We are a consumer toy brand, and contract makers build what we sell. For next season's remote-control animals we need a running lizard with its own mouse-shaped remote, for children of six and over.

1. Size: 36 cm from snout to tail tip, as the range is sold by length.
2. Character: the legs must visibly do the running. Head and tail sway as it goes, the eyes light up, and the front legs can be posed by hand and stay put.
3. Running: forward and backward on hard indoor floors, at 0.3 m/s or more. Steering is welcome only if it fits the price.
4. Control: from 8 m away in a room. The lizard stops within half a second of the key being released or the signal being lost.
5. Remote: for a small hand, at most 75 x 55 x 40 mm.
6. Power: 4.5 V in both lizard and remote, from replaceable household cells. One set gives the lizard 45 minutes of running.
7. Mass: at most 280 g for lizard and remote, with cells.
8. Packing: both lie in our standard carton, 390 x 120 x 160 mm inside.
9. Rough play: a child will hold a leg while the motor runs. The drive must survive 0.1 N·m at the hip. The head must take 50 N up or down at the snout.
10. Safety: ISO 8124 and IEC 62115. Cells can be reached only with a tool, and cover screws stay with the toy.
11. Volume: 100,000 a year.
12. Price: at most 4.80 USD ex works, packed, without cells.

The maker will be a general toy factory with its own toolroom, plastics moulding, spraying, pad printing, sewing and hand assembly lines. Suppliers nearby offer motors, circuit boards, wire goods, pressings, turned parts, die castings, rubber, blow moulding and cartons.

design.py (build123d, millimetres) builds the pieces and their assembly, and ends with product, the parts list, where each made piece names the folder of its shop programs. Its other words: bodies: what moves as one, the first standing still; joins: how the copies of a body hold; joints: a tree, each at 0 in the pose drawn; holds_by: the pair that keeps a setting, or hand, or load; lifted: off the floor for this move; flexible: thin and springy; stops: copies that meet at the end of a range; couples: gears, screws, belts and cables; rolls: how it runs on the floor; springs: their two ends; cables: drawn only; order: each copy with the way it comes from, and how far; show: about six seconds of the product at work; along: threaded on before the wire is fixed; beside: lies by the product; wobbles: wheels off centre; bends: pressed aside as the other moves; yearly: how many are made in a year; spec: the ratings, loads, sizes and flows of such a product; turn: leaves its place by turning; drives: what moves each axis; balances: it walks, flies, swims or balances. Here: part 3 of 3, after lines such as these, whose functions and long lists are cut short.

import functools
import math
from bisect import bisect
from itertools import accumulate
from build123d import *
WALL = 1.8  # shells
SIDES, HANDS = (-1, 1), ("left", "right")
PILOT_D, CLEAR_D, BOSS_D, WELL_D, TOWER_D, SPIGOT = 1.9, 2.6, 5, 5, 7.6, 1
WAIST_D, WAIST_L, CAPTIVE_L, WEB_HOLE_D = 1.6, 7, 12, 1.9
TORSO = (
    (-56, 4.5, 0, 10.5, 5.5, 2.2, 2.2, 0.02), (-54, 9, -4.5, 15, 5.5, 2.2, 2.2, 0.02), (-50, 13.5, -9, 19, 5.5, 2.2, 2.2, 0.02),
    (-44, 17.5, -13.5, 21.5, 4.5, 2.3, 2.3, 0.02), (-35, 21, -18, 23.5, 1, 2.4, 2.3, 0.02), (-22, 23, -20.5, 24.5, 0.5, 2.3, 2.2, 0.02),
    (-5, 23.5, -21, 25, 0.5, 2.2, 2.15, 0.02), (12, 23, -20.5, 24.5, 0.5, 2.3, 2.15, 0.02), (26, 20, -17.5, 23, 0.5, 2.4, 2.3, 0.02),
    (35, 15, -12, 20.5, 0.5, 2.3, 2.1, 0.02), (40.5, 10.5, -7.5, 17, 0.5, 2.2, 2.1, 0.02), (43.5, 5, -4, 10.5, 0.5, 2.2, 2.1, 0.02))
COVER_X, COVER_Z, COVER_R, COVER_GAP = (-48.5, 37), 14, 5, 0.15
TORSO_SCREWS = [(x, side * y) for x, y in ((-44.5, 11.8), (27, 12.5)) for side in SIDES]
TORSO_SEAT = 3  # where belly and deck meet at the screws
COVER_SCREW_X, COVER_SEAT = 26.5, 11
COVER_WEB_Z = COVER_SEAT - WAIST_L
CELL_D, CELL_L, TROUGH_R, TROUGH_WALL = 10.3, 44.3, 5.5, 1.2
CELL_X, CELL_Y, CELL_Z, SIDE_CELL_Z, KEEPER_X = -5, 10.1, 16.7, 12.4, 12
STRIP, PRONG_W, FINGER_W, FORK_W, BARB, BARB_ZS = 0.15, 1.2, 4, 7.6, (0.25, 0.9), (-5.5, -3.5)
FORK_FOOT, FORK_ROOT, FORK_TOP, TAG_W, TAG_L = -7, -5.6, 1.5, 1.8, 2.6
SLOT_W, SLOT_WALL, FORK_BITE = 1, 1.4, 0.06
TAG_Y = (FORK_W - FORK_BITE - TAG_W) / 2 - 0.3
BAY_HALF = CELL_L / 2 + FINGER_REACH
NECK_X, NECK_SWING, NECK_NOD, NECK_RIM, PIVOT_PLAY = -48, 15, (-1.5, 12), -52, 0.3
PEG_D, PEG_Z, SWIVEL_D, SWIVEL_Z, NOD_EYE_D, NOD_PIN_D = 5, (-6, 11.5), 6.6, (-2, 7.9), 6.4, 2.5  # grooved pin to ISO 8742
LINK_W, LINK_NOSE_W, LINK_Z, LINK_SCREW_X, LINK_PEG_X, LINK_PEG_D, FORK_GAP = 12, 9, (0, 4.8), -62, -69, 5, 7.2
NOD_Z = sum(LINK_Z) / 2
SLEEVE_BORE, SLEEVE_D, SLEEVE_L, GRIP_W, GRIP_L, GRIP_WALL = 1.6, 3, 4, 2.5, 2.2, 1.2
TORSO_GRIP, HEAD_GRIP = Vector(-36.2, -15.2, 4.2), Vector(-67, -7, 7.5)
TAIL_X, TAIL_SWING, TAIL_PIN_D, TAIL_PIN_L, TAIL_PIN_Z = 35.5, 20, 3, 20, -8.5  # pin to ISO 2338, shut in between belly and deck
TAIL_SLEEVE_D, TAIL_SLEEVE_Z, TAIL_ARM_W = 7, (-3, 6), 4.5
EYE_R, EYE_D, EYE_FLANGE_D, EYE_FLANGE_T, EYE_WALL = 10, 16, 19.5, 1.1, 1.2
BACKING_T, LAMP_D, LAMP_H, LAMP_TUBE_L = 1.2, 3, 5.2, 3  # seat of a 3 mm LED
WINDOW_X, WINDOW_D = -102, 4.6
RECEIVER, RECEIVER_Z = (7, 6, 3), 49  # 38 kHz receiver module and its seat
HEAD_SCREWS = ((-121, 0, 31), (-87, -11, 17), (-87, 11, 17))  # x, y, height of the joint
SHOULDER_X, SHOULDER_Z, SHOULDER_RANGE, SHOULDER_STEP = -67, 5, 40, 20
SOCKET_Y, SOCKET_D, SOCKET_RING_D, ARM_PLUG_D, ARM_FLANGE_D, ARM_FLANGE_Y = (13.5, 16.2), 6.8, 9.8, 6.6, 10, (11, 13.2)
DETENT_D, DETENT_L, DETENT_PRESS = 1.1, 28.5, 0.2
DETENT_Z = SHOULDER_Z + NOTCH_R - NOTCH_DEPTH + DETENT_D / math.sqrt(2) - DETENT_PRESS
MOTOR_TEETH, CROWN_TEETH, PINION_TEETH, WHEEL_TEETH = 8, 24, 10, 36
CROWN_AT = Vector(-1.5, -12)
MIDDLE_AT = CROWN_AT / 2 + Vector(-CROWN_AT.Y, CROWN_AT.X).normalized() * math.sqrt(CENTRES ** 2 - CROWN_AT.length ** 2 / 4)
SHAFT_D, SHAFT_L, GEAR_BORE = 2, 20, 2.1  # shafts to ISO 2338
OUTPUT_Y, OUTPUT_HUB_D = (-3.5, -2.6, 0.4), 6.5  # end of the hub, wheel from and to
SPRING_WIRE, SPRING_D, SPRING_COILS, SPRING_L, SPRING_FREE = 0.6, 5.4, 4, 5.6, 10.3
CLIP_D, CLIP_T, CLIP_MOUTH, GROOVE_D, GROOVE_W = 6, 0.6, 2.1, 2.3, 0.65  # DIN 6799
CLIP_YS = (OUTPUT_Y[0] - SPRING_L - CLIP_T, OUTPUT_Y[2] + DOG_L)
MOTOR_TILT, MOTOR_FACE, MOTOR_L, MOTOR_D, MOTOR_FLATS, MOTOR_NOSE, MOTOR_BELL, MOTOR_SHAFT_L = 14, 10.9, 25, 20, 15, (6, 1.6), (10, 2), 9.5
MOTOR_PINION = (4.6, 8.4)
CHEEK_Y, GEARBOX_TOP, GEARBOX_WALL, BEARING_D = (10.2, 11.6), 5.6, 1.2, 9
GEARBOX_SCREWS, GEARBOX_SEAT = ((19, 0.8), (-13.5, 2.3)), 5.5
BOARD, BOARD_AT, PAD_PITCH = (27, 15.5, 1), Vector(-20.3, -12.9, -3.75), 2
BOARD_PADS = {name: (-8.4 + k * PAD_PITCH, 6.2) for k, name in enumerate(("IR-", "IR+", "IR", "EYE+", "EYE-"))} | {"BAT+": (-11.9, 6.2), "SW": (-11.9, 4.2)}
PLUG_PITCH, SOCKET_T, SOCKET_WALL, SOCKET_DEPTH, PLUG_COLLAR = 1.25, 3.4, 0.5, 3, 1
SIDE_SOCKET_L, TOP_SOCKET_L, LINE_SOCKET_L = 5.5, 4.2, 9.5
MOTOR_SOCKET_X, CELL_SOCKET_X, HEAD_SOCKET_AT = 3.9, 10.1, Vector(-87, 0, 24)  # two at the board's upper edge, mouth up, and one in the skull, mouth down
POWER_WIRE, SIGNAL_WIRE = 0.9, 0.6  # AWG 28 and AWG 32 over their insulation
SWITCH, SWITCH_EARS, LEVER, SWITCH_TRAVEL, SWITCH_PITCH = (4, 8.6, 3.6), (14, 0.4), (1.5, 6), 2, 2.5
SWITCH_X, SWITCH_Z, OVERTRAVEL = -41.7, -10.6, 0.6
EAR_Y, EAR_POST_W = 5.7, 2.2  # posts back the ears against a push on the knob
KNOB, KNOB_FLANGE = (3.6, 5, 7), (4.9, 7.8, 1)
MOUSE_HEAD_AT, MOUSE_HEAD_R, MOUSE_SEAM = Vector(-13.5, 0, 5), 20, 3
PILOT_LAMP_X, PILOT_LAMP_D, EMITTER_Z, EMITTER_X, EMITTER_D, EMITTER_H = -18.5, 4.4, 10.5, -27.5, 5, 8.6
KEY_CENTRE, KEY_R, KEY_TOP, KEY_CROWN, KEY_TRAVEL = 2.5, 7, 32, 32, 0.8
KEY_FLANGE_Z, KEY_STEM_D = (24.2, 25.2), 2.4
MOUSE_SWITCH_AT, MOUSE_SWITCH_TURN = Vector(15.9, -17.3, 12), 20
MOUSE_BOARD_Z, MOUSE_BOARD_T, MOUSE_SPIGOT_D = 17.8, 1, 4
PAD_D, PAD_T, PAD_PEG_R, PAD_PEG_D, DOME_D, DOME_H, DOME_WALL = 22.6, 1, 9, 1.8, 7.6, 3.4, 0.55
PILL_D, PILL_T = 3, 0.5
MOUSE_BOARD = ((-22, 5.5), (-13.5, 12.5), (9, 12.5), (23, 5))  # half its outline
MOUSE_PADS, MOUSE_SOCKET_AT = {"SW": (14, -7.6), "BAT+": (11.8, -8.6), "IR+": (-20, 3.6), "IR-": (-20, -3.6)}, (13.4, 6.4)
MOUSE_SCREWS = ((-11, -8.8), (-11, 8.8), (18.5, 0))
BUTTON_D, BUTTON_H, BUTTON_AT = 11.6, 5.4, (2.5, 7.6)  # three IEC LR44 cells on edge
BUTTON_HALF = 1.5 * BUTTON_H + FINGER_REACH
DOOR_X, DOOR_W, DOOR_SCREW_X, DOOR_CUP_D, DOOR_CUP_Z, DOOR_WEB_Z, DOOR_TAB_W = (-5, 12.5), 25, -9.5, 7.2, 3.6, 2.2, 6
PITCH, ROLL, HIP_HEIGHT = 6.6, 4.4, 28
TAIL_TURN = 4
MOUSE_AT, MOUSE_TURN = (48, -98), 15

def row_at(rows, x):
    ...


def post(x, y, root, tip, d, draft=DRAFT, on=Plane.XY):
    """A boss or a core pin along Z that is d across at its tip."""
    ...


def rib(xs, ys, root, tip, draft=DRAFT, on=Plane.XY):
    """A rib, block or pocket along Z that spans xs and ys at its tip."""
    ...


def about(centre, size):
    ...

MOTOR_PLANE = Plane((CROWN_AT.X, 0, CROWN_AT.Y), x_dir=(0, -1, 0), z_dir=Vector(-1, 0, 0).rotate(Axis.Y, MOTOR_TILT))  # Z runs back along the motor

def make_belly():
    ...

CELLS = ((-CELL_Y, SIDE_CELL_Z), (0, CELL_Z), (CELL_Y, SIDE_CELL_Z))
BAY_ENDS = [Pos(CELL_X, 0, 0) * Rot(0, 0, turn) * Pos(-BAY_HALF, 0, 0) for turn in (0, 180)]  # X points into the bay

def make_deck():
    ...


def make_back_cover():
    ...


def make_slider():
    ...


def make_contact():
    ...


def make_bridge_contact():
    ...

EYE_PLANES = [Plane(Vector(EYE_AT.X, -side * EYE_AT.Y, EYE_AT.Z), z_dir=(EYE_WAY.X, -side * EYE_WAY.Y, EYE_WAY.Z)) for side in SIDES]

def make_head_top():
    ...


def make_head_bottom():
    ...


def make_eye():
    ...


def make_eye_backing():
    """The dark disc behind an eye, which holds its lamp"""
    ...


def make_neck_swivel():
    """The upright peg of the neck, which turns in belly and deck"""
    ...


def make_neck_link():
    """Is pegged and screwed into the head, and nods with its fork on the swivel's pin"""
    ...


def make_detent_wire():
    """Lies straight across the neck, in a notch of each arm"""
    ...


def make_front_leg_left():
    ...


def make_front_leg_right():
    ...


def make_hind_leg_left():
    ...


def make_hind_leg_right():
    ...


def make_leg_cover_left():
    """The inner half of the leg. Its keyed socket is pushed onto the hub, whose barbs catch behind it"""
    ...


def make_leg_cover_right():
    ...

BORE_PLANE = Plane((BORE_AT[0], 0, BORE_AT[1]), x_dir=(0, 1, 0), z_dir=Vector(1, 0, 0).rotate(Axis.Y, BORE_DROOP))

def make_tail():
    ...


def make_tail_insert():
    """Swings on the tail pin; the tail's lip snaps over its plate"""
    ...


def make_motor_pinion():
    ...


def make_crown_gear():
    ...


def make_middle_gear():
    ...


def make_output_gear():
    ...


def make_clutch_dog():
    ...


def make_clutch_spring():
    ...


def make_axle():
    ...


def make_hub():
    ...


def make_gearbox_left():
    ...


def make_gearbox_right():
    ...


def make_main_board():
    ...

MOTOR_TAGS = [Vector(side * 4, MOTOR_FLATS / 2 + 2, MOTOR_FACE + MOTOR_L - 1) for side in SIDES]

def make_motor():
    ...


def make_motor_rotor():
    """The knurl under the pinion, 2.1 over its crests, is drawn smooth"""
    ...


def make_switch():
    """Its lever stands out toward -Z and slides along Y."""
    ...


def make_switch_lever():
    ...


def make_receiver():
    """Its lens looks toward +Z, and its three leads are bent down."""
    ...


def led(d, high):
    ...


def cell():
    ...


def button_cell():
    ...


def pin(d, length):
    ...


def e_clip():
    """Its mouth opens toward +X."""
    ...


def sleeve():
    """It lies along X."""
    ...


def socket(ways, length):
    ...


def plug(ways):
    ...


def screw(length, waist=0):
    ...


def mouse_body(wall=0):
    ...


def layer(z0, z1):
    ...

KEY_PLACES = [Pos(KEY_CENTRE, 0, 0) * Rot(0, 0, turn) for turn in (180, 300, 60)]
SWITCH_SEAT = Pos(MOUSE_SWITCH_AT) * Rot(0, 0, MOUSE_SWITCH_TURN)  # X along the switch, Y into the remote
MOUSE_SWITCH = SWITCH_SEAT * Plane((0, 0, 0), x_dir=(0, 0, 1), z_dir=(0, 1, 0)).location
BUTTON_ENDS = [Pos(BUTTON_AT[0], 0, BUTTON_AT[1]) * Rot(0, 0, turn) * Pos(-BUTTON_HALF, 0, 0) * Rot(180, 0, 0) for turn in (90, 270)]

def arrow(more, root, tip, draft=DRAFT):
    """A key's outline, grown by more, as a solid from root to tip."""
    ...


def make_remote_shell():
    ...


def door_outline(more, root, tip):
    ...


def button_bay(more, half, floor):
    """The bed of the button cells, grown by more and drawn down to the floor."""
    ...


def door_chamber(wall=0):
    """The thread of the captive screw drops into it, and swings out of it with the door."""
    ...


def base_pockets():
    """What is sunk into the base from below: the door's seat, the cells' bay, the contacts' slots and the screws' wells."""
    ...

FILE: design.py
def make_remote_base():
    """Carries the board on its towers and the cells in its bay"""
    seat, block = MOUSE_BOARD_Z - SPIGOT, SLOT_W + SLOT_WALL
    with BuildPart() as part:
        add(mouse_body())
        add(layer(0, MOUSE_SEAM), mode=Mode.INTERSECT)
        add(mouse_body(WALL) & layer(WALL, 10), mode=Mode.SUBTRACT)
        add([post(x, y, 1, MOUSE_BOARD_Z, TOWER_D) for x, y in MOUSE_SCREWS])
        add([door_outline(1.3, 1, WALL + 1.2), button_bay(TROUGH_WALL, BUTTON_HALF - 1, 1), post(KEY_CENTRE, 0, BUTTON_AT[1], MOUSE_BOARD_Z, 3)])
        add([end * rib((-1.2, block), about(0, FORK_W + 2.2), BUTTON_AT[1] - 1, FORK_FOOT - 1) for end in BUTTON_ENDS])
        add([post(DOOR_SCREW_X, 0, 1, DOOR_CUP_Z + 1.2, DOOR_CUP_D + 2.8), door_chamber(1.4), post(DOOR_SCREW_X, 0, DOOR_CUP_Z, DOOR_WEB_Z + CAPTIVE_L + 2.2, BOSS_D)])
        add([SWITCH_SEAT * rib(about(side * EAR_Y, EAR_POST_W), (SWITCH_EARS[1] + 0.1, 5), 1 - MOUSE_SWITCH_AT.Z, SWITCH[0] / 2 - 0.2) for side in SIDES])  # they back the switch's ears
        add(base_pockets(), mode=Mode.SUBTRACT)
        add(rib((DOOR_X[1] - 2.6, DOOR_X[1] + 1.7), about(0, DOOR_TAB_W + 0.6), 4, WALL, 0), mode=Mode.SUBTRACT)
        for x, y in MOUSE_SCREWS:
            add([post(x, y, 0, 20, CLEAR_D, 0), post(x, y, 20, seat, MOUSE_SPIGOT_D + 0.2, 0)], mode=Mode.SUBTRACT)
    return part.part


def make_remote_door():
    """A tab at the rear and a captive screw at the front hold it"""
    with BuildPart() as part:
        add([door_outline(0, 0, WALL), post(DOOR_SCREW_X, 0, WALL, DOOR_CUP_Z, DOOR_CUP_D)])
        with BuildSketch(Plane.XZ):
            end = DOOR_X[1]
            Polygon((end - 1.2, WALL), (end, WALL), (end, WALL + 0.1), (end + 0.9, WALL + 0.1), (end + 1.2, WALL + 0.3), (end + 1.2, WALL + 1.3), (end - 1.1, WALL + 1.3), align=None)
        extrude(amount=DOOR_TAB_W / 2, both=True)
        add([post(DOOR_SCREW_X, 0, -1, DOOR_WEB_Z, WELL_D, 0), post(DOOR_SCREW_X, 0, 0, 5, WEB_HOLE_D, 0)], mode=Mode.SUBTRACT)
    return part.part


def make_key():
    crown = lambda less: Solid.make_sphere(KEY_CROWN - less, Plane((0, 0, KEY_TOP - KEY_CROWN), x_dir=(0, 0, -1), z_dir=(0, 1, 0)))
    with BuildPart() as part:
        add(arrow(-0.05, KEY_FLANGE_Z[1] - 0.5, KEY_TOP + 1) & crown(0))
        add(arrow(0.8, *KEY_FLANGE_Z, 0))  # flange, hollow and stem
        add(arrow(-1.1, KEY_FLANGE_Z[0] - 1, KEY_TOP) & crown(WALL), mode=Mode.SUBTRACT)
        add(post(KEY_R, 0, KEY_TOP - 1.6, MOUSE_BOARD_Z + MOUSE_BOARD_T + DOME_H, KEY_STEM_D - 0.2))
    return part.part


def pad_pegs():
    return [Vector(PAD_PEG_R, 0).rotate(Axis.Z, turn) for turn in (0, 120, 240)]


def make_key_pad():
    """Three domes, each moulded onto a carbon pill that bridges two lands of the board"""
    with BuildPart() as dome:
        with BuildSketch(Plane.XZ):
            r = DOME_D / 2
            Polygon((0, KEY_TRAVEL + PILL_T), (1.6, KEY_TRAVEL + PILL_T), (1.7, 2.2), (r - DOME_WALL - 0.3, 0.9), (r - DOME_WALL - 0.3, 0), (r + 0.3, 0), (r + 0.3, PAD_T), (r, PAD_T), (2.2, 2.7), (2, DOME_H), (0, DOME_H), align=None)
        revolve(axis=Axis.Z)
    with BuildPart() as part:
        add([post(0, 0, 0, PAD_T, PAD_D, 0), *(post(p.X, p.Y, 0, -MOUSE_BOARD_T - 0.8, PAD_PEG_D + 0.1, 0) for p in pad_pegs())])
        with PolarLocations(KEY_R, 3, start_angle=60):
            add(post(0, 0, -1, 2, DOME_D - 0.5, 0), mode=Mode.SUBTRACT)
            add(dome.part)
    return part.part


def make_pill():
    with BuildPart() as part:
        add(post(0, 0, 0, PILL_T, PILL_D, 0))
    return part.part


def make_remote_board():
    with BuildPart() as part:
        with BuildSketch():
            Polygon(*((x, -y) for x, y in MOUSE_BOARD), *MOUSE_BOARD[::-1], align=None)
            with Locations(*MOUSE_SCREWS):
                Circle(MOUSE_SPIGOT_D / 2 + 0.1, mode=Mode.SUBTRACT)
            with Locations([p + Vector(KEY_CENTRE, 0) for p in pad_pegs()]):
                Circle(PAD_PEG_D / 2 - 0.05, mode=Mode.SUBTRACT)
        extrude(amount=MOUSE_BOARD_T)
    return part.part


# Where the pieces go

LIZARD = Pos(0, 0, HIP_HEIGHT) * Rot(0, -PITCH, 0) * Rot(ROLL, 0, 0)
REMOTE = Pos(*MOUSE_AT, 0) * Rot(0, 0, MOUSE_TURN)
TAIL_PLACE = LIZARD * Pos(TAIL_X, 0, 0) * Rot(0, 0, TAIL_TURN) * Pos(-TAIL_X, 0, 0)
RIGHT_LEG = LIZARD * Rot(0, 180, 0)
MOTOR = LIZARD * MOTOR_PLANE.location
MAIN_BOARD = Plane(BOARD_AT, x_dir=(1, 0, 0), z_dir=(0, -1, 0)).location
MOTOR_SOCKET, CELL_SOCKET = (MAIN_BOARD * Pos(x, BOARD[1] / 2, BOARD[2] + SOCKET_T / 2) * Rot(-90, 0, 0) * Rot(0, 0, 180) for x in (MOTOR_SOCKET_X, CELL_SOCKET_X))
HEAD_SOCKET = Pos(HEAD_SOCKET_AT) * Rot(0, 0, -90) * Rot(180, 0, 0)
MOUSE_SOCKET = Pos(*MOUSE_SOCKET_AT, MOUSE_BOARD_Z - TOP_SOCKET_L) * Rot(180, 0, 0)
EYES = [LIZARD * plane.location for plane in EYE_PLANES]
UPWARD = Rot(180, 0, 0)  # a screw that is driven from below
SLID = Pos(0, -SWITCH_TRAVEL / 2, 0)  # a switch's lever at its "on" end


def across(x, y, z, turn=0):
    """A place whose Z points to the lizard's right."""
    return LIZARD * Plane((x, y, z), x_dir=(1, 0, 0), z_dir=(0, 1, 0)).location * Rot(0, 0, turn)


def meshed(wheel_at, wheel_turn, pinion_at):
    """How far a pinion is turned so that its teeth lie in the gaps of its wheel."""
    toward = math.degrees(math.atan2(wheel_at.Y - pinion_at.Y, pinion_at.X - wheel_at.X))
    return toward + 180 + (180 - WHEEL_TEETH * (wheel_turn - toward)) / PINION_TEETH


MIDDLE_TURN = meshed(Vector(0, 0), 0, MIDDLE_AT)
CROWN_TURN = meshed(MIDDLE_AT, MIDDLE_TURN, CROWN_AT)
ROTOR_TURN = (180 - CROWN_TEETH * (CROWN_TURN - 180 - MOTOR_TILT)) / MOTOR_TEETH
CELL_PLACES = [LIZARD * Pos(CELL_X, y, z) * Rot(0, way * 90, 0) * Pos(0, 0, -CELL_L / 2) for (y, z), way in zip(CELLS, (-1, 1, -1))]
BUTTON_PLACES = [REMOTE * Pos(BUTTON_AT[0], 0, BUTTON_AT[1]) * Rot(-90, 0, 0) * Pos(0, 0, (k - 1.5) * BUTTON_H) for k in range(3)]

if __name__ == "__main__":
    single_contact, bridge_contact, hub, eye, eye_backing, key = make_contact(), make_bridge_contact(), make_hub(), make_eye(), make_eye_backing(), make_key()
    switch, switch_lever, short_screw, long_screw, captive_screw = make_switch(), make_switch_lever(), screw(8), screw(12), screw(CAPTIVE_L, WAIST_L)
    assembly = Compound(children=[
        LIZARD * make_belly(),  # Belly-1
        LIZARD * make_deck(),  # Deck-1
        LIZARD * make_back_cover(),  # Back cover-1
        *[LIZARD * Pos(x, y, TORSO_SEAT - WALL) * UPWARD * short_screw for x, y in TORSO_SCREWS],  # Torso screw
        LIZARD * Pos(COVER_SCREW_X, 0, COVER_WEB_Z) * UPWARD * captive_screw,  # Cover screw-1
        *[LIZARD * end * Pos(0, CELL_Y, SIDE_CELL_Z) * single_contact for end in BAY_ENDS],  # Contact
        *[LIZARD * end * Pos(0, 0, CELL_Z) * bridge_contact for end in BAY_ENDS],  # Bridge contact
        *[place * cell() for place in CELL_PLACES],  # Cell
        LIZARD * MAIN_BOARD * make_main_board(),  # Main board-1
        LIZARD * MOTOR_SOCKET * socket(2, SIDE_SOCKET_L),  # Motor socket-1
        LIZARD * MOTOR_SOCKET * plug(2),  # Motor plug-1
        LIZARD * CELL_SOCKET * socket(3, SIDE_SOCKET_L),  # Cell socket-1
        LIZARD * CELL_SOCKET * plug(3),  # Cell plug-1
        LIZARD * HEAD_SOCKET * socket(5, LINE_SOCKET_L),  # Head socket-1
        LIZARD * HEAD_SOCKET * plug(5),  # Head plug-1
        *[LIZARD * Pos(at) * sleeve() for at in (TORSO_GRIP, HEAD_GRIP)],  # Lead sleeve
        LIZARD * Pos(SWITCH_X, 0, SWITCH_Z) * switch,  # Switch-1
        LIZARD * Pos(SWITCH_X, 0, SWITCH_Z) * SLID * switch_lever,  # Switch lever-1
        LIZARD * Pos(SWITCH_X, 0, SWITCH_Z - KNOB_FLANGE[2] - 0.05) * SLID * make_slider(),  # Slider-1
        LIZARD * make_gearbox_left(),  # Gearbox left-1
        LIZARD * make_gearbox_right(),  # Gearbox right-1
        *[across(x, CHEEK_Y[1], z) * long_screw for x, z in GEARBOX_SCREWS],  # Gearbox screw
        *[across(shaft.X, -SHAFT_L / 2, shaft.Y) * pin(SHAFT_D, SHAFT_L) for shaft in (CROWN_AT, MIDDLE_AT)],  # Gear shaft
        MOTOR * make_motor(),  # Motor-1
        MOTOR * make_motor_rotor(),  # Motor rotor-1
        MOTOR * Rot(0, 0, ROTOR_TURN) * make_motor_pinion(),  # Motor pinion-1
        across(CROWN_AT.X, 0, CROWN_AT.Y, CROWN_TURN) * make_crown_gear(),  # Crown gear-1
        across(MIDDLE_AT.X, 0, MIDDLE_AT.Y, MIDDLE_TURN) * make_middle_gear(),  # Middle gear-1
        across(0, 0, 0) * make_output_gear(),  # Output gear-1
        across(0, 0, 0) * make_clutch_dog(),  # Clutch dog-1
        across(0, OUTPUT_Y[0] - SPRING_L, 0) * make_clutch_spring(),  # Clutch spring-1
        *[across(0, y, 0) * e_clip() for y in CLIP_YS],  # E-clip
        across(0, 0, 0) * make_axle(),  # Axle-1
        *[LIZARD * Rot(0, 0, turn) * Plane.XZ.location * hub for turn in (0, 180)],  # Hub
        LIZARD * make_hind_leg_left(),  # Hind leg left-1
        LIZARD * make_leg_cover_left(),  # Leg cover left-1
        RIGHT_LEG * make_hind_leg_right(),  # Hind leg right-1
        RIGHT_LEG * make_leg_cover_right(),  # Leg cover right-1
        LIZARD * Pos(TAIL_X, 0, TAIL_PIN_Z) * pin(TAIL_PIN_D, TAIL_PIN_L),  # Tail pin-1
        TAIL_PLACE * make_tail_insert(),  # Tail insert-1
        TAIL_PLACE * make_tail(),  # Tail-1
        LIZARD * make_neck_swivel(),  # Neck swivel-1
        across(NECK_X, -LINK_W / 2, NOD_Z) * pin(NOD_PIN_D, LINK_W),  # Nod pin-1
        LIZARD * make_neck_link(),  # Neck link-1
        LIZARD * make_head_top(),  # Head top-1
        LIZARD * make_head_bottom(),  # Head bottom-1
        *[LIZARD * Pos(x, y, z - WALL) * UPWARD * short_screw for x, y, z in HEAD_SCREWS],  # Head screw
        LIZARD * Pos(LINK_SCREW_X, 0, LINK_Z[0] - WALL) * UPWARD * long_screw,  # Neck screw-1
        *[place * eye for place in EYES],  # Eye
        *[place * Pos(0, 0, -EYE_FLANGE_T) * eye_backing for place in EYES],  # Eye backing
        *[place * Pos(0, 0, -EYE_FLANGE_T - LAMP_TUBE_L - 1) * led(LAMP_D, LAMP_H) for place in EYES],  # Eye LED
        LIZARD * Pos(WINDOW_X, 0, RECEIVER_Z) * make_receiver(),  # Receiver-1
        LIZARD * make_front_leg_left(),  # Front leg left-1
        LIZARD * make_front_leg_right(),  # Front leg right-1
        across(SHOULDER_X, -DETENT_L / 2, DETENT_Z) * make_detent_wire(),  # Detent wire-1
        REMOTE * make_remote_base(),  # Remote base-1
        REMOTE * make_remote_shell(),  # Remote shell-1
        REMOTE * make_remote_door(),  # Remote door-1
        *[REMOTE * Pos(x, y, MOUSE_BOARD_Z - SPIGOT - WALL) * UPWARD * short_screw for x, y in MOUSE_SCREWS],  # Remote screw
        REMOTE * Pos(DOOR_SCREW_X, 0, DOOR_WEB_Z) * UPWARD * captive_screw,  # Door screw-1
        REMOTE * Pos(0, 0, MOUSE_BOARD_Z) * make_remote_board(),  # Remote board-1
        REMOTE * MOUSE_SOCKET * socket(2, TOP_SOCKET_L),  # Remote socket-1
        REMOTE * MOUSE_SOCKET * plug(2),  # Remote plug-1
        REMOTE * Pos(KEY_CENTRE, 0, MOUSE_BOARD_Z + MOUSE_BOARD_T) * make_key_pad(),  # Key pad-1
        *[REMOTE * place * Pos(KEY_R, 0, MOUSE_BOARD_Z + MOUSE_BOARD_T + KEY_TRAVEL) * make_pill() for place in KEY_PLACES],  # Key pill
        *[REMOTE * place * key for place in KEY_PLACES],  # Key
        REMOTE * BUTTON_ENDS[0] * single_contact,  # Contact-3
        REMOTE * BUTTON_ENDS[1] * single_contact,  # Contact-4
        *[place * button_cell() for place in BUTTON_PLACES],  # Button cell
        REMOTE * MOUSE_SWITCH * switch,  # Switch-2
        REMOTE * MOUSE_SWITCH * SLID * switch_lever,  # Switch lever-2
        REMOTE * Pos(EMITTER_X + 1, 0, EMITTER_Z) * Rot(90, 0, 0) * Rot(0, -90, 0) * led(EMITTER_D, EMITTER_H),  # Emitter-1
    ])


def spot(x, y, z, frame=LIZARD):
    return [round(c, 3) for c in (frame * Pos(x, y, z)).position]


def way(x, y, z, frame=LIZARD):
    return [round(c, 5) for c in (frame * Pos(x, y, z)).position - frame.position]


def copies(name, count):
    return [f"{name}-{k + 1}" for k in range(count)]


def made(name, material, finish):
    return {name: {"folder": name.lower().replace(" ", "_"), "material": material, "finish": finish}}


def put(names, toward=None, travel=0, frame=LIZARD):
    step = {"put": [names] if isinstance(names, str) else names}
    return {**step, "from": way(*toward, frame), "travel": travel} if toward else step


def wire(d, colour, *stops, frame=LIZARD):
    """A lead through stops of body, place and heading."""
    return {"d": d, "finish": f"{colour} plastic", "through": [[on, spot(*at, frame), way(*Vector(heading).normalized(), frame)] for on, at, heading in stops]}


def pad(name):
    """A wire pad on the outer face of the main board."""
    return (MAIN_BOARD * Pos(*BOARD_PADS[name], BOARD[2])).position


def lamp_lead(side, lead):
    return EYE_PLANES[side > 0].from_local_coords((lead * 1.25, 0, -EYE_FLANGE_T - LAMP_TUBE_L - 4.5))


def way_of(place, ways, k, z=PLUG_COLLAR):
    """Where the k-th lead leaves a plug, or at another z the tail of its socket."""
    return (place * Pos((k - (ways - 1) / 2) * PLUG_PITCH, 0, z)).position


def neck_wire(k, name, colour, pin_number):
    """The k-th of five leads that run as a bundle from the board through both sleeves, with a slack bow between them, and in a loop to the skull's plug."""
    turn, start, half = math.radians(72 * k), pad(name), Vector(SLEEVE_L / 2, 0, 0)

    def strand(on, at, heading):
        side = Vector(UP).cross(Vector(heading)).normalized()
        return on, Vector(at) + (Vector(heading).normalized().cross(side) * math.cos(turn) + side * math.sin(turn)) * (SLEEVE_BORE - SIGNAL_WIRE) / 2, heading

    return wire(SIGNAL_WIRE, colour, ("torso", start, LEFT), ("torso", start + (-2.4, -2.4, 0.1 + 0.5 * k), FORE),
                *(strand("torso", *stop) for stop in ((TORSO_GRIP + half, FORE), (TORSO_GRIP - half, FORE), ((-40.8, -12.2, 6.6), (0, 1, 1)),
                                                      ((-44, -7.9, 10), (-1, 0.4, 0)), ((-51, -5.8, 7.4), FORE))),
                *(strand("head", *stop) for stop in (((-58.5, -6.6, 10.4), FORE), (HEAD_GRIP + half, FORE), (HEAD_GRIP - half, FORE), ((-86, -4.5, 11), (-1, 0, 0.4)),
                                                     ((-104, -5, 20), (-1, 0, 0.5)), ((-108, 0, 22), RIGHT), ((-104, 4.5, 20), (1, 0, -0.5)), ((-93, 2.5, 14.5), (1, -0.3, -0.1)))),
                ("head", way_of(HEAD_SOCKET, 5, pin_number), UP))


def flank_wire(colour, z, end, *first):
    """A lead that passes in front of the cell bay at the height z, and runs back along the left flank into a plug."""
    return wire(POWER_WIRE, colour, *(("torso", *stop) for stop in (*first, ((-32.2, -14.2, z), LEFT), ((-28.8, -17.7, z), AFT), ((end.X - 4, -17.9, z), AFT), (end, DOWN))))


UP, DOWN, LEFT, RIGHT, FORE, AFT = (0, 0, 1), (0, 0, -1), (0, -1, 0), (0, 1, 0), (-1, 0, 0), (1, 0, 0)
GREEN, BLUE, GREY, NATURAL = "#6fd23c plastic", "#55b4dc plastic", "#97969e plastic", "#f1eee2 plastic"
TAG_Z, SWITCH_TAG_Z = SIDE_CELL_Z + FORK_FOOT - TAG_L + 0.6, SWITCH_Z + SWITCH[2] + 2
MOTOR_LEADS = [MOTOR_PLANE.from_local_coords(tag) for tag in MOTOR_TAGS]
RECEIVER_LEADS = [(WINDOW_X + RECEIVER[0] / 2 - 0.5, k * 2.5, RECEIVER_Z - RECEIVER[2] - 3.5) for k in (-1, 0, 1)]
MOUSE_TAGS = [(end * Pos(STRIP / 2, TAG_Y, FORK_FOOT - TAG_L + 0.8)).position for end in BUTTON_ENDS]
MOUSE_SWITCH_TAGS = [(MOUSE_SWITCH * Pos(0, k * SWITCH_PITCH, SWITCH[2] + 2)).position for k in (0, -1)]
NECK_LEADS = (("IR-", "black", 3), ("IR+", "red", 2), ("IR", "yellow", 1), ("EYE+", "white", 4), ("EYE-", "blue", 0))  # pad, colour, way in the plug
HEAD_ENDS = [*((lead, (-0.3, 0, 1)) for lead in RECEIVER_LEADS), *((lamp_lead(side, 1), (-1, side * 0.6, 0.4)) for side in SIDES)]
TAPPING = {name: {"bought": f"TAPPING 2.3x{length}"} for name, length in (("Torso screw", 8), ("Head screw", 8), ("Neck screw", 12), ("Gearbox screw", 12), ("Remote screw", 8))}
CAPTIVE = {"bought": f"captive tapping screw 2.3x{CAPTIVE_L} with a {WAIST_D} waist", "material": "steel", "finish": "zinc steel",
           "threads": [{"male": True, "d": 2.3, "pitch": -1, "from": [0, 0, -WAIST_L], "to": [0, 0, -CAPTIVE_L]}]}
PLUGGED = {"Motor": (2, "side-entry"), "Cell": (3, "side-entry"), "Head": (5, "in-line"), "Remote": (2, "top-entry")}
SLIDE_SWITCH = "slide switch SPDT with ears, body 8.6 x 4 x 3.6, travel 2, 6 V 1.5 A"

DC_MOTOR = "DC motor 130 4.5 V, 10000 rpm, stall 6 mNm at 1.5 A, knurled shaft 2 x 9.5"

product = {
    "name": "Infrared lizard toy with mouse remote",
    "yearly": 100000,
    "pieces": {
        **made("Belly", "ABS", GREEN), **made("Deck", "ABS", GREEN), **made("Back cover", "ABS", BLUE), **made("Slider", "ABS", "#b81d1d plastic"),
        **made("Head top", "ABS", BLUE), **made("Head bottom", "ABS", GREEN), **made("Neck link", "acetal (POM)", GREEN), **made("Neck swivel", "PA6", NATURAL),
        **made("Eye", "PC", "#3a2626 clear"), **made("Eye backing", "ABS", "black plastic"),
        **made("Front leg left", "PVC", GREEN), **made("Front leg right", "PVC", GREEN),
        **made("Hind leg left", "PVC", GREEN), **made("Leg cover left", "PVC", GREEN), **made("Hind leg right", "PVC", GREEN), **made("Leg cover right", "PVC", GREEN),
        **made("Tail", "TPE", GREEN), **made("Tail insert", "acetal (POM)", "#1d5a2a plastic"),
        **made("Gearbox left", "PA6", NATURAL), **made("Gearbox right", "PA6", NATURAL),
        **made("Motor pinion", "acetal (POM)", NATURAL), **made("Crown gear", "PA6", NATURAL), **made("Middle gear", "acetal (POM)", NATURAL),
        **made("Output gear", "PA6", NATURAL), **made("Clutch dog", "acetal (POM)", NATURAL), **made("Hub", "acetal (POM)", GREEN),
        **made("Clutch spring", "spring steel", "steel"), **made("Axle", "steel C45", "steel"),
        "Detent wire": {"folder": "detent_wire", "material": "spring steel", "finish": "steel", "flexible": True},
        **made("Main board", "FR4", "green plastic"), **made("Remote board", "FR4", "green plastic"),
        "Contact": {"folder": "contact", "material": "stainless spring steel 301", "finish": "nickel", "flexible": True},
        "Bridge contact": {"folder": "bridge_contact", "material": "stainless spring steel 301", "finish": "nickel", "flexible": True},
        **made("Remote shell", "ABS", GREY), **made("Remote base", "ABS", GREY), **made("Remote door", "ABS", GREY),
        **made("Key", "ABS", GREY), **made("Key pad", "silicone", "light grey rubber"),
        **TAPPING, "Cover screw": CAPTIVE, "Door screw": CAPTIVE,
        **{f"{name} socket": {"bought": f"{entry} socket connector {PLUG_PITCH} mm {ways}-way 2 A", "material": "PA6", "finish": NATURAL} for name, (ways, entry) in PLUGGED.items()},
        **{f"{name} plug": {"bought": f"crimp plug connector {PLUG_PITCH} mm {ways}-way 2 A", "material": "PA6", "finish": NATURAL} for name, (ways, _) in PLUGGED.items()},
        "Gear shaft": {"bought": f"ISO2338 {SHAFT_D}x{SHAFT_L}"},
        "Tail pin": {"bought": f"ISO2338 {TAIL_PIN_D}x{TAIL_PIN_L}"},
        "Nod pin": {"bought": f"grooved pin ISO 8742 {NOD_PIN_D}x{LINK_W}", "material": "steel", "finish": "steel"},  # its centre grooves are drawn smooth
        "E-clip": {"bought": f"DIN6799 {GROOVE_D}"},
        "Lead sleeve": {"bought": f"silicone sleeve {SLEEVE_BORE}x{SLEEVE_D}x{SLEEVE_L}", "material": "silicone", "finish": "black rubber"},
        "Key pill": {"bought": f"carbon contact pill {PILL_D}x{PILL_T}", "material": "silicone", "finish": "black rubber"},
        "Cell": {"bought": "CELL AAA", "finish": "gold", "grams": 11.5},
        "Button cell": {"bought": "button cell LR44 1.5 V", "material": "steel", "finish": "nickel", "grams": 2},
        "Eye LED": {"bought": "LED 3", "finish": "clear"},
        "Emitter": {"bought": "LED 5", "finish": "#2c2a2e clear"},
        "Receiver": {"bought": "infrared receiver module 38 kHz 2.7-5.5 V", "material": "epoxy", "finish": "black plastic", "grams": 0.4},
        "Motor": {"bought": DC_MOTOR, "material": "steel", "finish": "zinc steel", "grams": 12},
        "Motor rotor": {"bought": DC_MOTOR, "material": "steel", "finish": "steel", "grams": 6},
        "Switch": {"bought": SLIDE_SWITCH, "material": "steel", "finish": "nickel", "grams": 0.6},
        "Switch lever": {"bought": SLIDE_SWITCH, "material": "PA6", "finish": "black plastic", "grams": 0.1},
    },
    "bodies": {
        "torso": ["Belly-1", "Deck-1", "Back cover-1"],
        "hind legs": ["Axle-1", "Output gear-1", "Clutch dog-1", "Clutch spring-1", *copies("E-clip", 2), *copies("Hub", 2),
                      "Hind leg left-1", "Leg cover left-1", "Hind leg right-1", "Leg cover right-1"],
        "middle gear": ["Middle gear-1"],
        "crown gear": ["Crown gear-1"],
        "rotor": ["Motor rotor-1", "Motor pinion-1"],
        "swivel": ["Neck swivel-1", "Nod pin-1"],
        "head": ["Head top-1", "Head bottom-1", "Neck link-1", "Neck screw-1", *copies("Head screw", 3), *copies("Eye", 2), *copies("Eye backing", 2),
                 *copies("Eye LED", 2), "Receiver-1", "Head socket-1", "Head plug-1", "Lead sleeve-2", "Detent wire-1"],
        "left arm": ["Front leg left-1"],
        "right arm": ["Front leg right-1"],
        "tail": ["Tail insert-1", "Tail-1"],
        "slider": ["Switch lever-1", "Slider-1"],
        "remote slider": ["Switch lever-2"],
        **{f"key {k + 1}": [key] for k, key in enumerate(copies("Key", 3))},
    },
    "joins": [
        ["Motor pinion-1", "Motor rotor-1", "press"], *([clip, "Axle-1", "snap"] for clip in copies("E-clip", 2)), *([hub, "Axle-1", "press"] for hub in copies("Hub", 2)),
        *([shaft, "Gearbox left-1", "press"] for shaft in copies("Gear shaft", 2)), ["Nod pin-1", "Neck swivel-1", "press"],
        ["Hind leg left-1", "Leg cover left-1", "glue"], ["Hind leg right-1", "Leg cover right-1", "glue"],
        ["Leg cover left-1", "Hub-1", "snap"], ["Leg cover right-1", "Hub-2", "snap"], ["Tail-1", "Tail insert-1", "snap"],
        *([contact, "Deck-1", "press"] for contact in copies("Contact", 2) + copies("Bridge contact", 2)),
        *([contact, "Remote base-1", "press"] for contact in ("Contact-3", "Contact-4")),
        *([f"Eye-{k}", "Head top-1", "glue"] for k in (1, 2)), *([f"Eye backing-{k}", f"Eye-{k}", "glue"] for k in (1, 2)),
        *([f"Eye LED-{k}", f"Eye backing-{k}", "glue"] for k in (1, 2)),
        ["Receiver-1", "Head top-1", "glue"], ["Head socket-1", "Head top-1", "glue"], ["Lead sleeve-1", "Belly-1", "clamp"], ["Lead sleeve-2", "Neck link-1", "clamp"],
        ["Motor socket-1", "Main board-1", "solder"], ["Cell socket-1", "Main board-1", "solder"], ["Remote socket-1", "Remote board-1", "solder"],
        *([f"{name} plug-1", f"{name} socket-1", "press"] for name in PLUGGED),
        ["Switch-2", "Remote shell-1", "glue"], ["Emitter-1", "Remote shell-1", "glue"], ["Key pad-1", "Remote board-1", "press"],
        *(["Key pad-1", pill, "overmould"] for pill in copies("Key pill", 3)),
    ],
    "joints": [
        {"name": "hips", "type": "hinge", "on": "torso", "moves": "hind legs", "at": spot(0, 0, 0), "axis": way(*LEFT)},
        {"name": "middle gear", "type": "hinge", "on": "torso", "moves": "middle gear", "at": spot(MIDDLE_AT.X, 0, MIDDLE_AT.Y), "axis": way(*LEFT)},
        {"name": "crown gear", "type": "hinge", "on": "torso", "moves": "crown gear", "at": spot(CROWN_AT.X, MOTOR_PINION[0], CROWN_AT.Y), "axis": way(*LEFT)},
        {"name": "rotor", "type": "hinge", "on": "torso", "moves": "rotor", "at": spot(0, 0, MOTOR_FACE + MOTOR_L / 2, MOTOR), "axis": way(*UP, MOTOR)},
        # Head and tail have no drive: the gait throws them between their stops.
        {"name": "neck", "type": "hinge", "on": "torso", "moves": "swivel", "at": spot(NECK_X, 0, NOD_Z), "axis": way(*UP), "range": [-NECK_SWING, NECK_SWING], "holds_by": "load"},
        {"name": "nod", "type": "hinge", "on": "swivel", "moves": "head", "at": spot(NECK_X, 0, NOD_Z), "axis": way(*LEFT), "range": list(NECK_NOD), "holds_by": "load", "lifted": True},
        {"name": "tail", "type": "hinge", "on": "torso", "moves": "tail", "at": spot(TAIL_X, 0, sum(TAIL_SLEEVE_Z) / 2), "axis": way(*UP),
         "range": [-TAIL_SWING - TAIL_TURN, TAIL_SWING - TAIL_TURN], "holds_by": "load"},
        *({"name": f"{name} shoulder", "type": "hinge", "on": "head", "moves": f"{name} arm", "at": spot(SHOULDER_X, side * sum(SOCKET_Y) / 2, SHOULDER_Z), "axis": way(*RIGHT),
           "range": [-SHOULDER_RANGE, SHOULDER_RANGE], "holds_by": ["Detent wire-1", f"Front leg {name}-1"], "lifted": True} for name, side in zip(HANDS, SIDES)),
        {"name": "power", "type": "slide", "on": "torso", "moves": "slider", "at": spot(SWITCH_X, 0, SWITCH_Z), "axis": way(*RIGHT), "range": [0, SWITCH_TRAVEL],
         "holds_by": ["Switch lever-1", "Switch-1"]},
        {"name": "remote power", "type": "slide", "on": "torso", "moves": "remote slider", "at": spot(0, 0, 0, REMOTE * MOUSE_SWITCH), "axis": way(*RIGHT, REMOTE * MOUSE_SWITCH),
         "range": [0, SWITCH_TRAVEL], "holds_by": ["Switch lever-2", "Switch-2"]},
        *({"name": f"key {k + 1}", "type": "slide", "on": "torso", "moves": f"key {k + 1}", "at": spot(KEY_R, 0, KEY_FLANGE_Z[1], REMOTE * place), "axis": DOWN,
           "range": [0, KEY_TRAVEL], "holds_by": [f"Key-{k + 1}", "Key pad-1"]} for k, place in enumerate(KEY_PLACES)),
    ],
    "stops": [
        *({"joint": "neck", "at": side * NECK_SWING, "between": ["Neck link-1", "Belly-1"]} for side in SIDES),
        *({"joint": "nod", "at": end, "between": shells} for end, shells in zip(NECK_NOD, (["Head top-1", "Deck-1"], ["Head bottom-1", "Belly-1"]))),
        *({"joint": f"{name} shoulder", "at": side * SHOULDER_RANGE, "between": [f"Front leg {name}-1", shell]} for name in HANDS for side, shell in zip(SIDES, ("Head top-1", "Head bottom-1"))),
        *({"joint": "tail", "at": side * TAIL_SWING - TAIL_TURN, "between": ["Tail insert-1", "Belly-1"]} for side in SIDES),
    ],
    "couples": [
        {"follows": "middle gear", "drive": "hips", "ratio": -WHEEL_TEETH / PINION_TEETH, "between": ["Middle gear-1", "Output gear-1"]},
        {"follows": "crown gear", "drive": "middle gear", "ratio": -WHEEL_TEETH / PINION_TEETH, "between": ["Crown gear-1", "Middle gear-1"]},
        {"follows": "rotor", "drive": "crown gear", "ratio": CROWN_TEETH / MOTOR_TEETH, "between": ["Motor pinion-1", "Crown gear-1"]},
    ],
    "springs": [{"copy": "Clutch spring-1", "from": ["hind legs", spot(0, OUTPUT_Y[0] - SPRING_L, 0)], "to": ["hind legs", spot(0, OUTPUT_Y[0], 0)]}],
    "bends": [*(["Key pad-1", key] for key in copies("Key", 3)), *(["Detent wire-1", f"Front leg {name}-1"] for name in HANDS)],
    # The clutch jumps at 0.08 to 0.1 N m (friction 0.1 to 0.15); the motor would stall at 0.12 N m on fresh cells, and at 0.096 on half-used ones.
    "drives": [{"joint": "hips", "by": ["Motor-1", "Motor rotor-1"], "rated": 0.05, "peak": 0.08, "speed": 1540}],
    "balances": True,  # it runs on its legs and lifts its feet
    # The hind legs are no round wheels: they bear on toes and knees in turn
    "rolls": {"along": [-1, 0, 0], "wheels": [["hips", "Hind leg left-1", "Hind leg right-1"]], "driven_by": "hips", "wobbles": True},
    # Lizard: one 4.5 V rail from three cells, 0.4 A running and 1.1 A at stall, by a 3-way plug (red, black) to the board, through the slide switch (two red leads)
    #   and a resettable fuse that holds 0.5 A and trips at 1 A; a transistor in the return guards against reversed cells. The slider cuts everything.
    #   Motor: the board's bridge of four 4 A transistors, orange and brown leads on a 2-way plug; two resistors keep it off while the controller starts.
    #   Receiver: 1 mA through a Schottky diode and 47 ohm from its own 100 uF, which sag 0.3 V during a start; three leads through the neck to the skull's 5-way plug.
    #   Eyes: two white LEDs in parallel, 2 x 9 mA from a controller pin, white and blue leads on the same plug.
    # Remote: one 4.5 V rail from three LR44 cells by a 2-way plug, through its slide switch and a guard diode; 55 mA pulses to the 940 nm emitter from a transistor.
    #   Key lands and pilot lamp are on the board.
    # Both controllers are bought programmed. The toy does not steer: one key runs it forward, one backward, and one in short dashes.
    #   The motor rests 0.1 s before it reverses, and stops 0.2 s after the last command or after 20 s of unbroken running
    # Each lead is soldered on the bench. Those that end in a plug are long enough to be plugged in with deck, skull or remote base lifted off.
    "cables": [
        flank_wire("red", 10.6, way_of(CELL_SOCKET, 3, 2), ((CELL_X - BAY_HALF, CELL_Y + TAG_Y, TAG_Z), FORE), ((-34, 13, 7), UP), ((-34, 9, 10.6), LEFT)),
        wire(POWER_WIRE, "black", ("torso", (CELL_X + BAY_HALF, -CELL_Y - TAG_Y, TAG_Z), (-1, -0.4, 0)), ("torso", (16, -15.5, -4), DOWN), ("torso", (12, -15.8, -8.5), FORE),
             ("torso", (8, -16.5, -4), UP), ("torso", (2, -18, 7.5), FORE), ("torso", (-5, -17.2, 8.4), FORE), ("torso", way_of(CELL_SOCKET, 3, 0), DOWN)),
        flank_wire("orange", 8.4, way_of(MOTOR_SOCKET, 2, 1), (MOTOR_LEADS[1], (0, -1, 1))),
        flank_wire("brown", 9.5, way_of(MOTOR_SOCKET, 2, 0), (MOTOR_LEADS[0], (0, -1, 1.5))),
        *(wire(POWER_WIRE, "red", ("torso", (SWITCH_X, -k * SWITCH_PITCH, SWITCH_TAG_Z), UP), ("torso", (-38.2, -k * SWITCH_PITCH - 1, 4.5), (0.2, -0.3, 1)),
               ("torso", (-34.6, -10.5, 9.4 - k), (0.3, -1, 0)), ("torso", (-33.8, -14.4, 9.4 - k), LEFT), ("torso", (-33.8 + 0.7 * k, -18 + 0.4 * k, 4 + 1.4 * k), DOWN), ("torso", pad(name), RIGHT))
          for k, name in enumerate(("SW", "BAT+"))),
        *(neck_wire(k, *lead) for k, lead in enumerate(NECK_LEADS)),
        *(wire(SIGNAL_WIRE, colour, ("head", way_of(HEAD_SOCKET, 5, k, -LINE_SOCKET_L), UP), ("head", way_of(HEAD_SOCKET, 5, k, -LINE_SOCKET_L - 3) + (-4, 0, 0), FORE), ("head", *end))
          for (_, colour, k), end in zip(NECK_LEADS, HEAD_ENDS)),
        *(wire(SIGNAL_WIRE, colour, ("head", lamp_lead(-1, lead), -EYE_PLANES[0].z_dir), ("head", lamp_lead(1, -lead), EYE_PLANES[1].z_dir)) for lead, colour in zip(SIDES, ("blue", "white"))),
        wire(SIGNAL_WIRE, "red", ("torso", MOUSE_TAGS[0], LEFT), ("torso", (1, -15, 10), DOWN), ("torso", (7.5, -13, 5), (1, 0.3, 0)),
             ("torso", (12, -6, 5), RIGHT), ("torso", (12.4, 3, 6), (0, 1, 0.3)), ("torso", way_of(MOUSE_SOCKET, 2, 0), UP), frame=REMOTE),
        wire(SIGNAL_WIRE, "black", ("torso", MOUSE_TAGS[1], RIGHT), ("torso", (-2, 15.5, 11), (-0.3, 0, -1)), ("torso", (2, 17, 5), AFT), ("torso", (15, 15, 5), (1, -0.8, 0)),
             ("torso", (16, 9, 6.5), (-0.4, -1, 0.5)), ("torso", way_of(MOUSE_SOCKET, 2, 1), UP), frame=REMOTE),
        *(wire(SIGNAL_WIRE, "red", ("torso", tag, (0, 1, 0.3)), ("torso", (*MOUSE_PADS[name], MOUSE_BOARD_Z), UP), frame=REMOTE) for tag, name in zip(MOUSE_SWITCH_TAGS, ("SW", "BAT+"))),
        *(wire(SIGNAL_WIRE, colour, ("torso", (EMITTER_X + 4, side * 1.25, EMITTER_Z), AFT), ("torso", (*MOUSE_PADS[name], MOUSE_BOARD_Z), UP), frame=REMOTE)
          for side, name, colour in ((1, "IR+", "white"), (-1, "IR-", "blue"))),
    ],
    "order": [
        {"group": "motor", "steps": [put(["Motor-1", "Motor rotor-1"]), put("Motor pinion-1", DOWN, 10, MOTOR)]},
        {"group": "axle", "steps": [put("Axle-1"), put("E-clip-2", FORE, 6), put("Clutch dog-1", LEFT, 30), put("Output gear-1", LEFT, 28),
                                    put("Clutch spring-1", LEFT, 22), put("E-clip-1", FORE, 6)]},
        {"group": "gearbox", "steps": [
            put("Gearbox left-1"), put(copies("Gear shaft", 2), RIGHT, 22), put("@motor", RIGHT, 25), put("@axle", RIGHT, 50), put("Crown gear-1", RIGHT, 32),
            put("Middle gear-1", RIGHT, 36), put("Gearbox right-1", RIGHT, 35), put(copies("Gearbox screw", 2), RIGHT, 15), put("Hub-1", LEFT, 20), put("Hub-2", RIGHT, 20)]},
        {"group": "deck", "steps": [put("Deck-1"), put(copies("Contact", 2) + copies("Bridge contact", 2), UP, 18)]},
        {"group": "left eye", "steps": [put("Eye backing-1"), put("Eye LED-1", DOWN, 6, EYES[0]), put("Eye-1", UP, 6, EYES[0])]},
        {"group": "right eye", "steps": [put("Eye backing-2"), put("Eye LED-2", DOWN, 6, EYES[1]), put("Eye-2", UP, 6, EYES[1])]},
        {"group": "skull", "steps": [put("Head top-1"), put(["Receiver-1", "Head socket-1"], DOWN, 35),
                                     *({"put": [f"@{name} eye"], "path": [way(0, 0, -3, eye), way(0, 0, -35)]} for name, eye in zip(HANDS, EYES))]},
        {"group": "neck", "steps": [put("Neck swivel-1"), put("Neck link-1", FORE, 10), put("Nod pin-1", LEFT, 14)]},
        {"group": "board", "steps": [put("Main board-1"), put(["Motor socket-1", "Cell socket-1"], LEFT, 6)]},
        *({"group": f"{name} leg", "steps": [put(f"Hind leg {name}-1"), put(f"Leg cover {name}-1", inward, 10)]} for name, inward in zip(HANDS, (RIGHT, LEFT))),
        put("Belly-1"), put("Slider-1", UP, 30), put(["Switch-1", "Switch lever-1"], UP, 30), put("Tail pin-1", UP, 25), put("@board", UP, 25), put("@gearbox", UP, 30),
        put("@neck", UP, 25), put("Tail insert-1", UP, 25), put(copies("Lead sleeve", 2) + ["Motor plug-1", "Cell plug-1"], UP, 12),
        put("@deck", UP, 25), put(copies("Torso screw", 4), DOWN, 30), put("Head bottom-1", DOWN, 45),
        *({"put": [f"Front leg {name}-1"], "path": [way(0, 0, 12), way(0, side * 25, 0)]} for name, side in zip(HANDS, SIDES)), put("Detent wire-1", UP, 10),
        {"group": "plugged skull", "steps": [put("@skull"), put("Head plug-1", DOWN, 25)]},
        put("@plugged skull", UP, 45), put(copies("Head screw", 3) + ["Neck screw-1"], DOWN, 25),
        put("@left leg", LEFT, 16), put("@right leg", RIGHT, 16),
        put("Tail-1", UP, 35, TAIL_PLACE * BORE_PLANE.location),
        put("Cell-1", UP, 25), put("Cell-3", UP, 25), put("Cell-2", UP, 25),
        {"put": ["Back cover-1"], "turn": {"at": spot(COVER_X[0], 0, row_at(TORSO, COVER_X[0])[3]), "axis": way(*LEFT), "angle": 12}, "path": [way(3, 0, 0), way(0, 0, 25)]},
        put("Cover screw-1", DOWN, 40),
        {"group": "key pad", "steps": [put("Key pad-1"), put(copies("Key pill", 3), DOWN, 5, REMOTE)]},  # they leave the mould as one
        {"group": "remote board", "steps": [put("Remote board-1"), put("Remote socket-1", DOWN, 6, REMOTE), put("@key pad", UP, 10, REMOTE)]},
        {"group": "remote base", "steps": [put("Remote base-1"), put(["Contact-3", "Contact-4"], DOWN, 20, REMOTE)]},
        {"group": "remote", "steps": [  # the shell lies on its back; switch and emitter are soldered to the board while it is open
            put("Remote shell-1"), {"put": ["Emitter-1"], "path": [way(8, 0, 0, REMOTE), [0, 0, -20]]},
            {"put": ["Switch-2", "Switch lever-2"], "path": [way(0, 0, 7, REMOTE * MOUSE_SWITCH), [0, 0, -20]]}, put(copies("Key", 3), DOWN, 35, REMOTE),
            put("@remote board", DOWN, 25, REMOTE), put("Remote plug-1", DOWN, 16, REMOTE), put("@remote base", DOWN, 25, REMOTE),
            put(copies("Remote screw", 3), DOWN, 28, REMOTE), *(put(f"Button cell-{k}", DOWN, 18, REMOTE) for k in (1, 3, 2)),
            {"put": ["Remote door-1"], "turn": {"at": spot(DOOR_X[1], 0, 0.4, REMOTE), "axis": way(*LEFT, REMOTE), "angle": 12}, "path": [way(-0.8, 0, -0.15, REMOTE), [0, 0, -10]]},
            put("Door screw-1", DOWN, 18, REMOTE)]},
        put("@remote", UP, 40, REMOTE),
    ],
    "beside": ["Remote base-1"],
    "show": [
        {"move": {"key 1": KEY_TRAVEL}, "light": True, "seconds": 0.5},
        *({"move": {"hips": 360 * (k + 1), "neck": side * (NECK_SWING - 3), "nod": NECK_NOD[1] * (1 + side) / 3, "tail": -side * (TAIL_SWING - 2) - TAIL_TURN}, "seconds": 0.9, "steady": True} for k, side in enumerate(SIDES * 2)),
        {"move": {"key 1": 0, "key 2": KEY_TRAVEL}, "seconds": 0.5},
        {"move": {"hips": 720, "neck": 0, "nod": 0, "tail": 0}, "seconds": 1.4, "steady": True},
    ],
    "spec": {"size": [360, None, None], "grams": 245, "volts": 4.5, "loads": [{"joint": "hips", "newton_metres": 0.1}]},
}
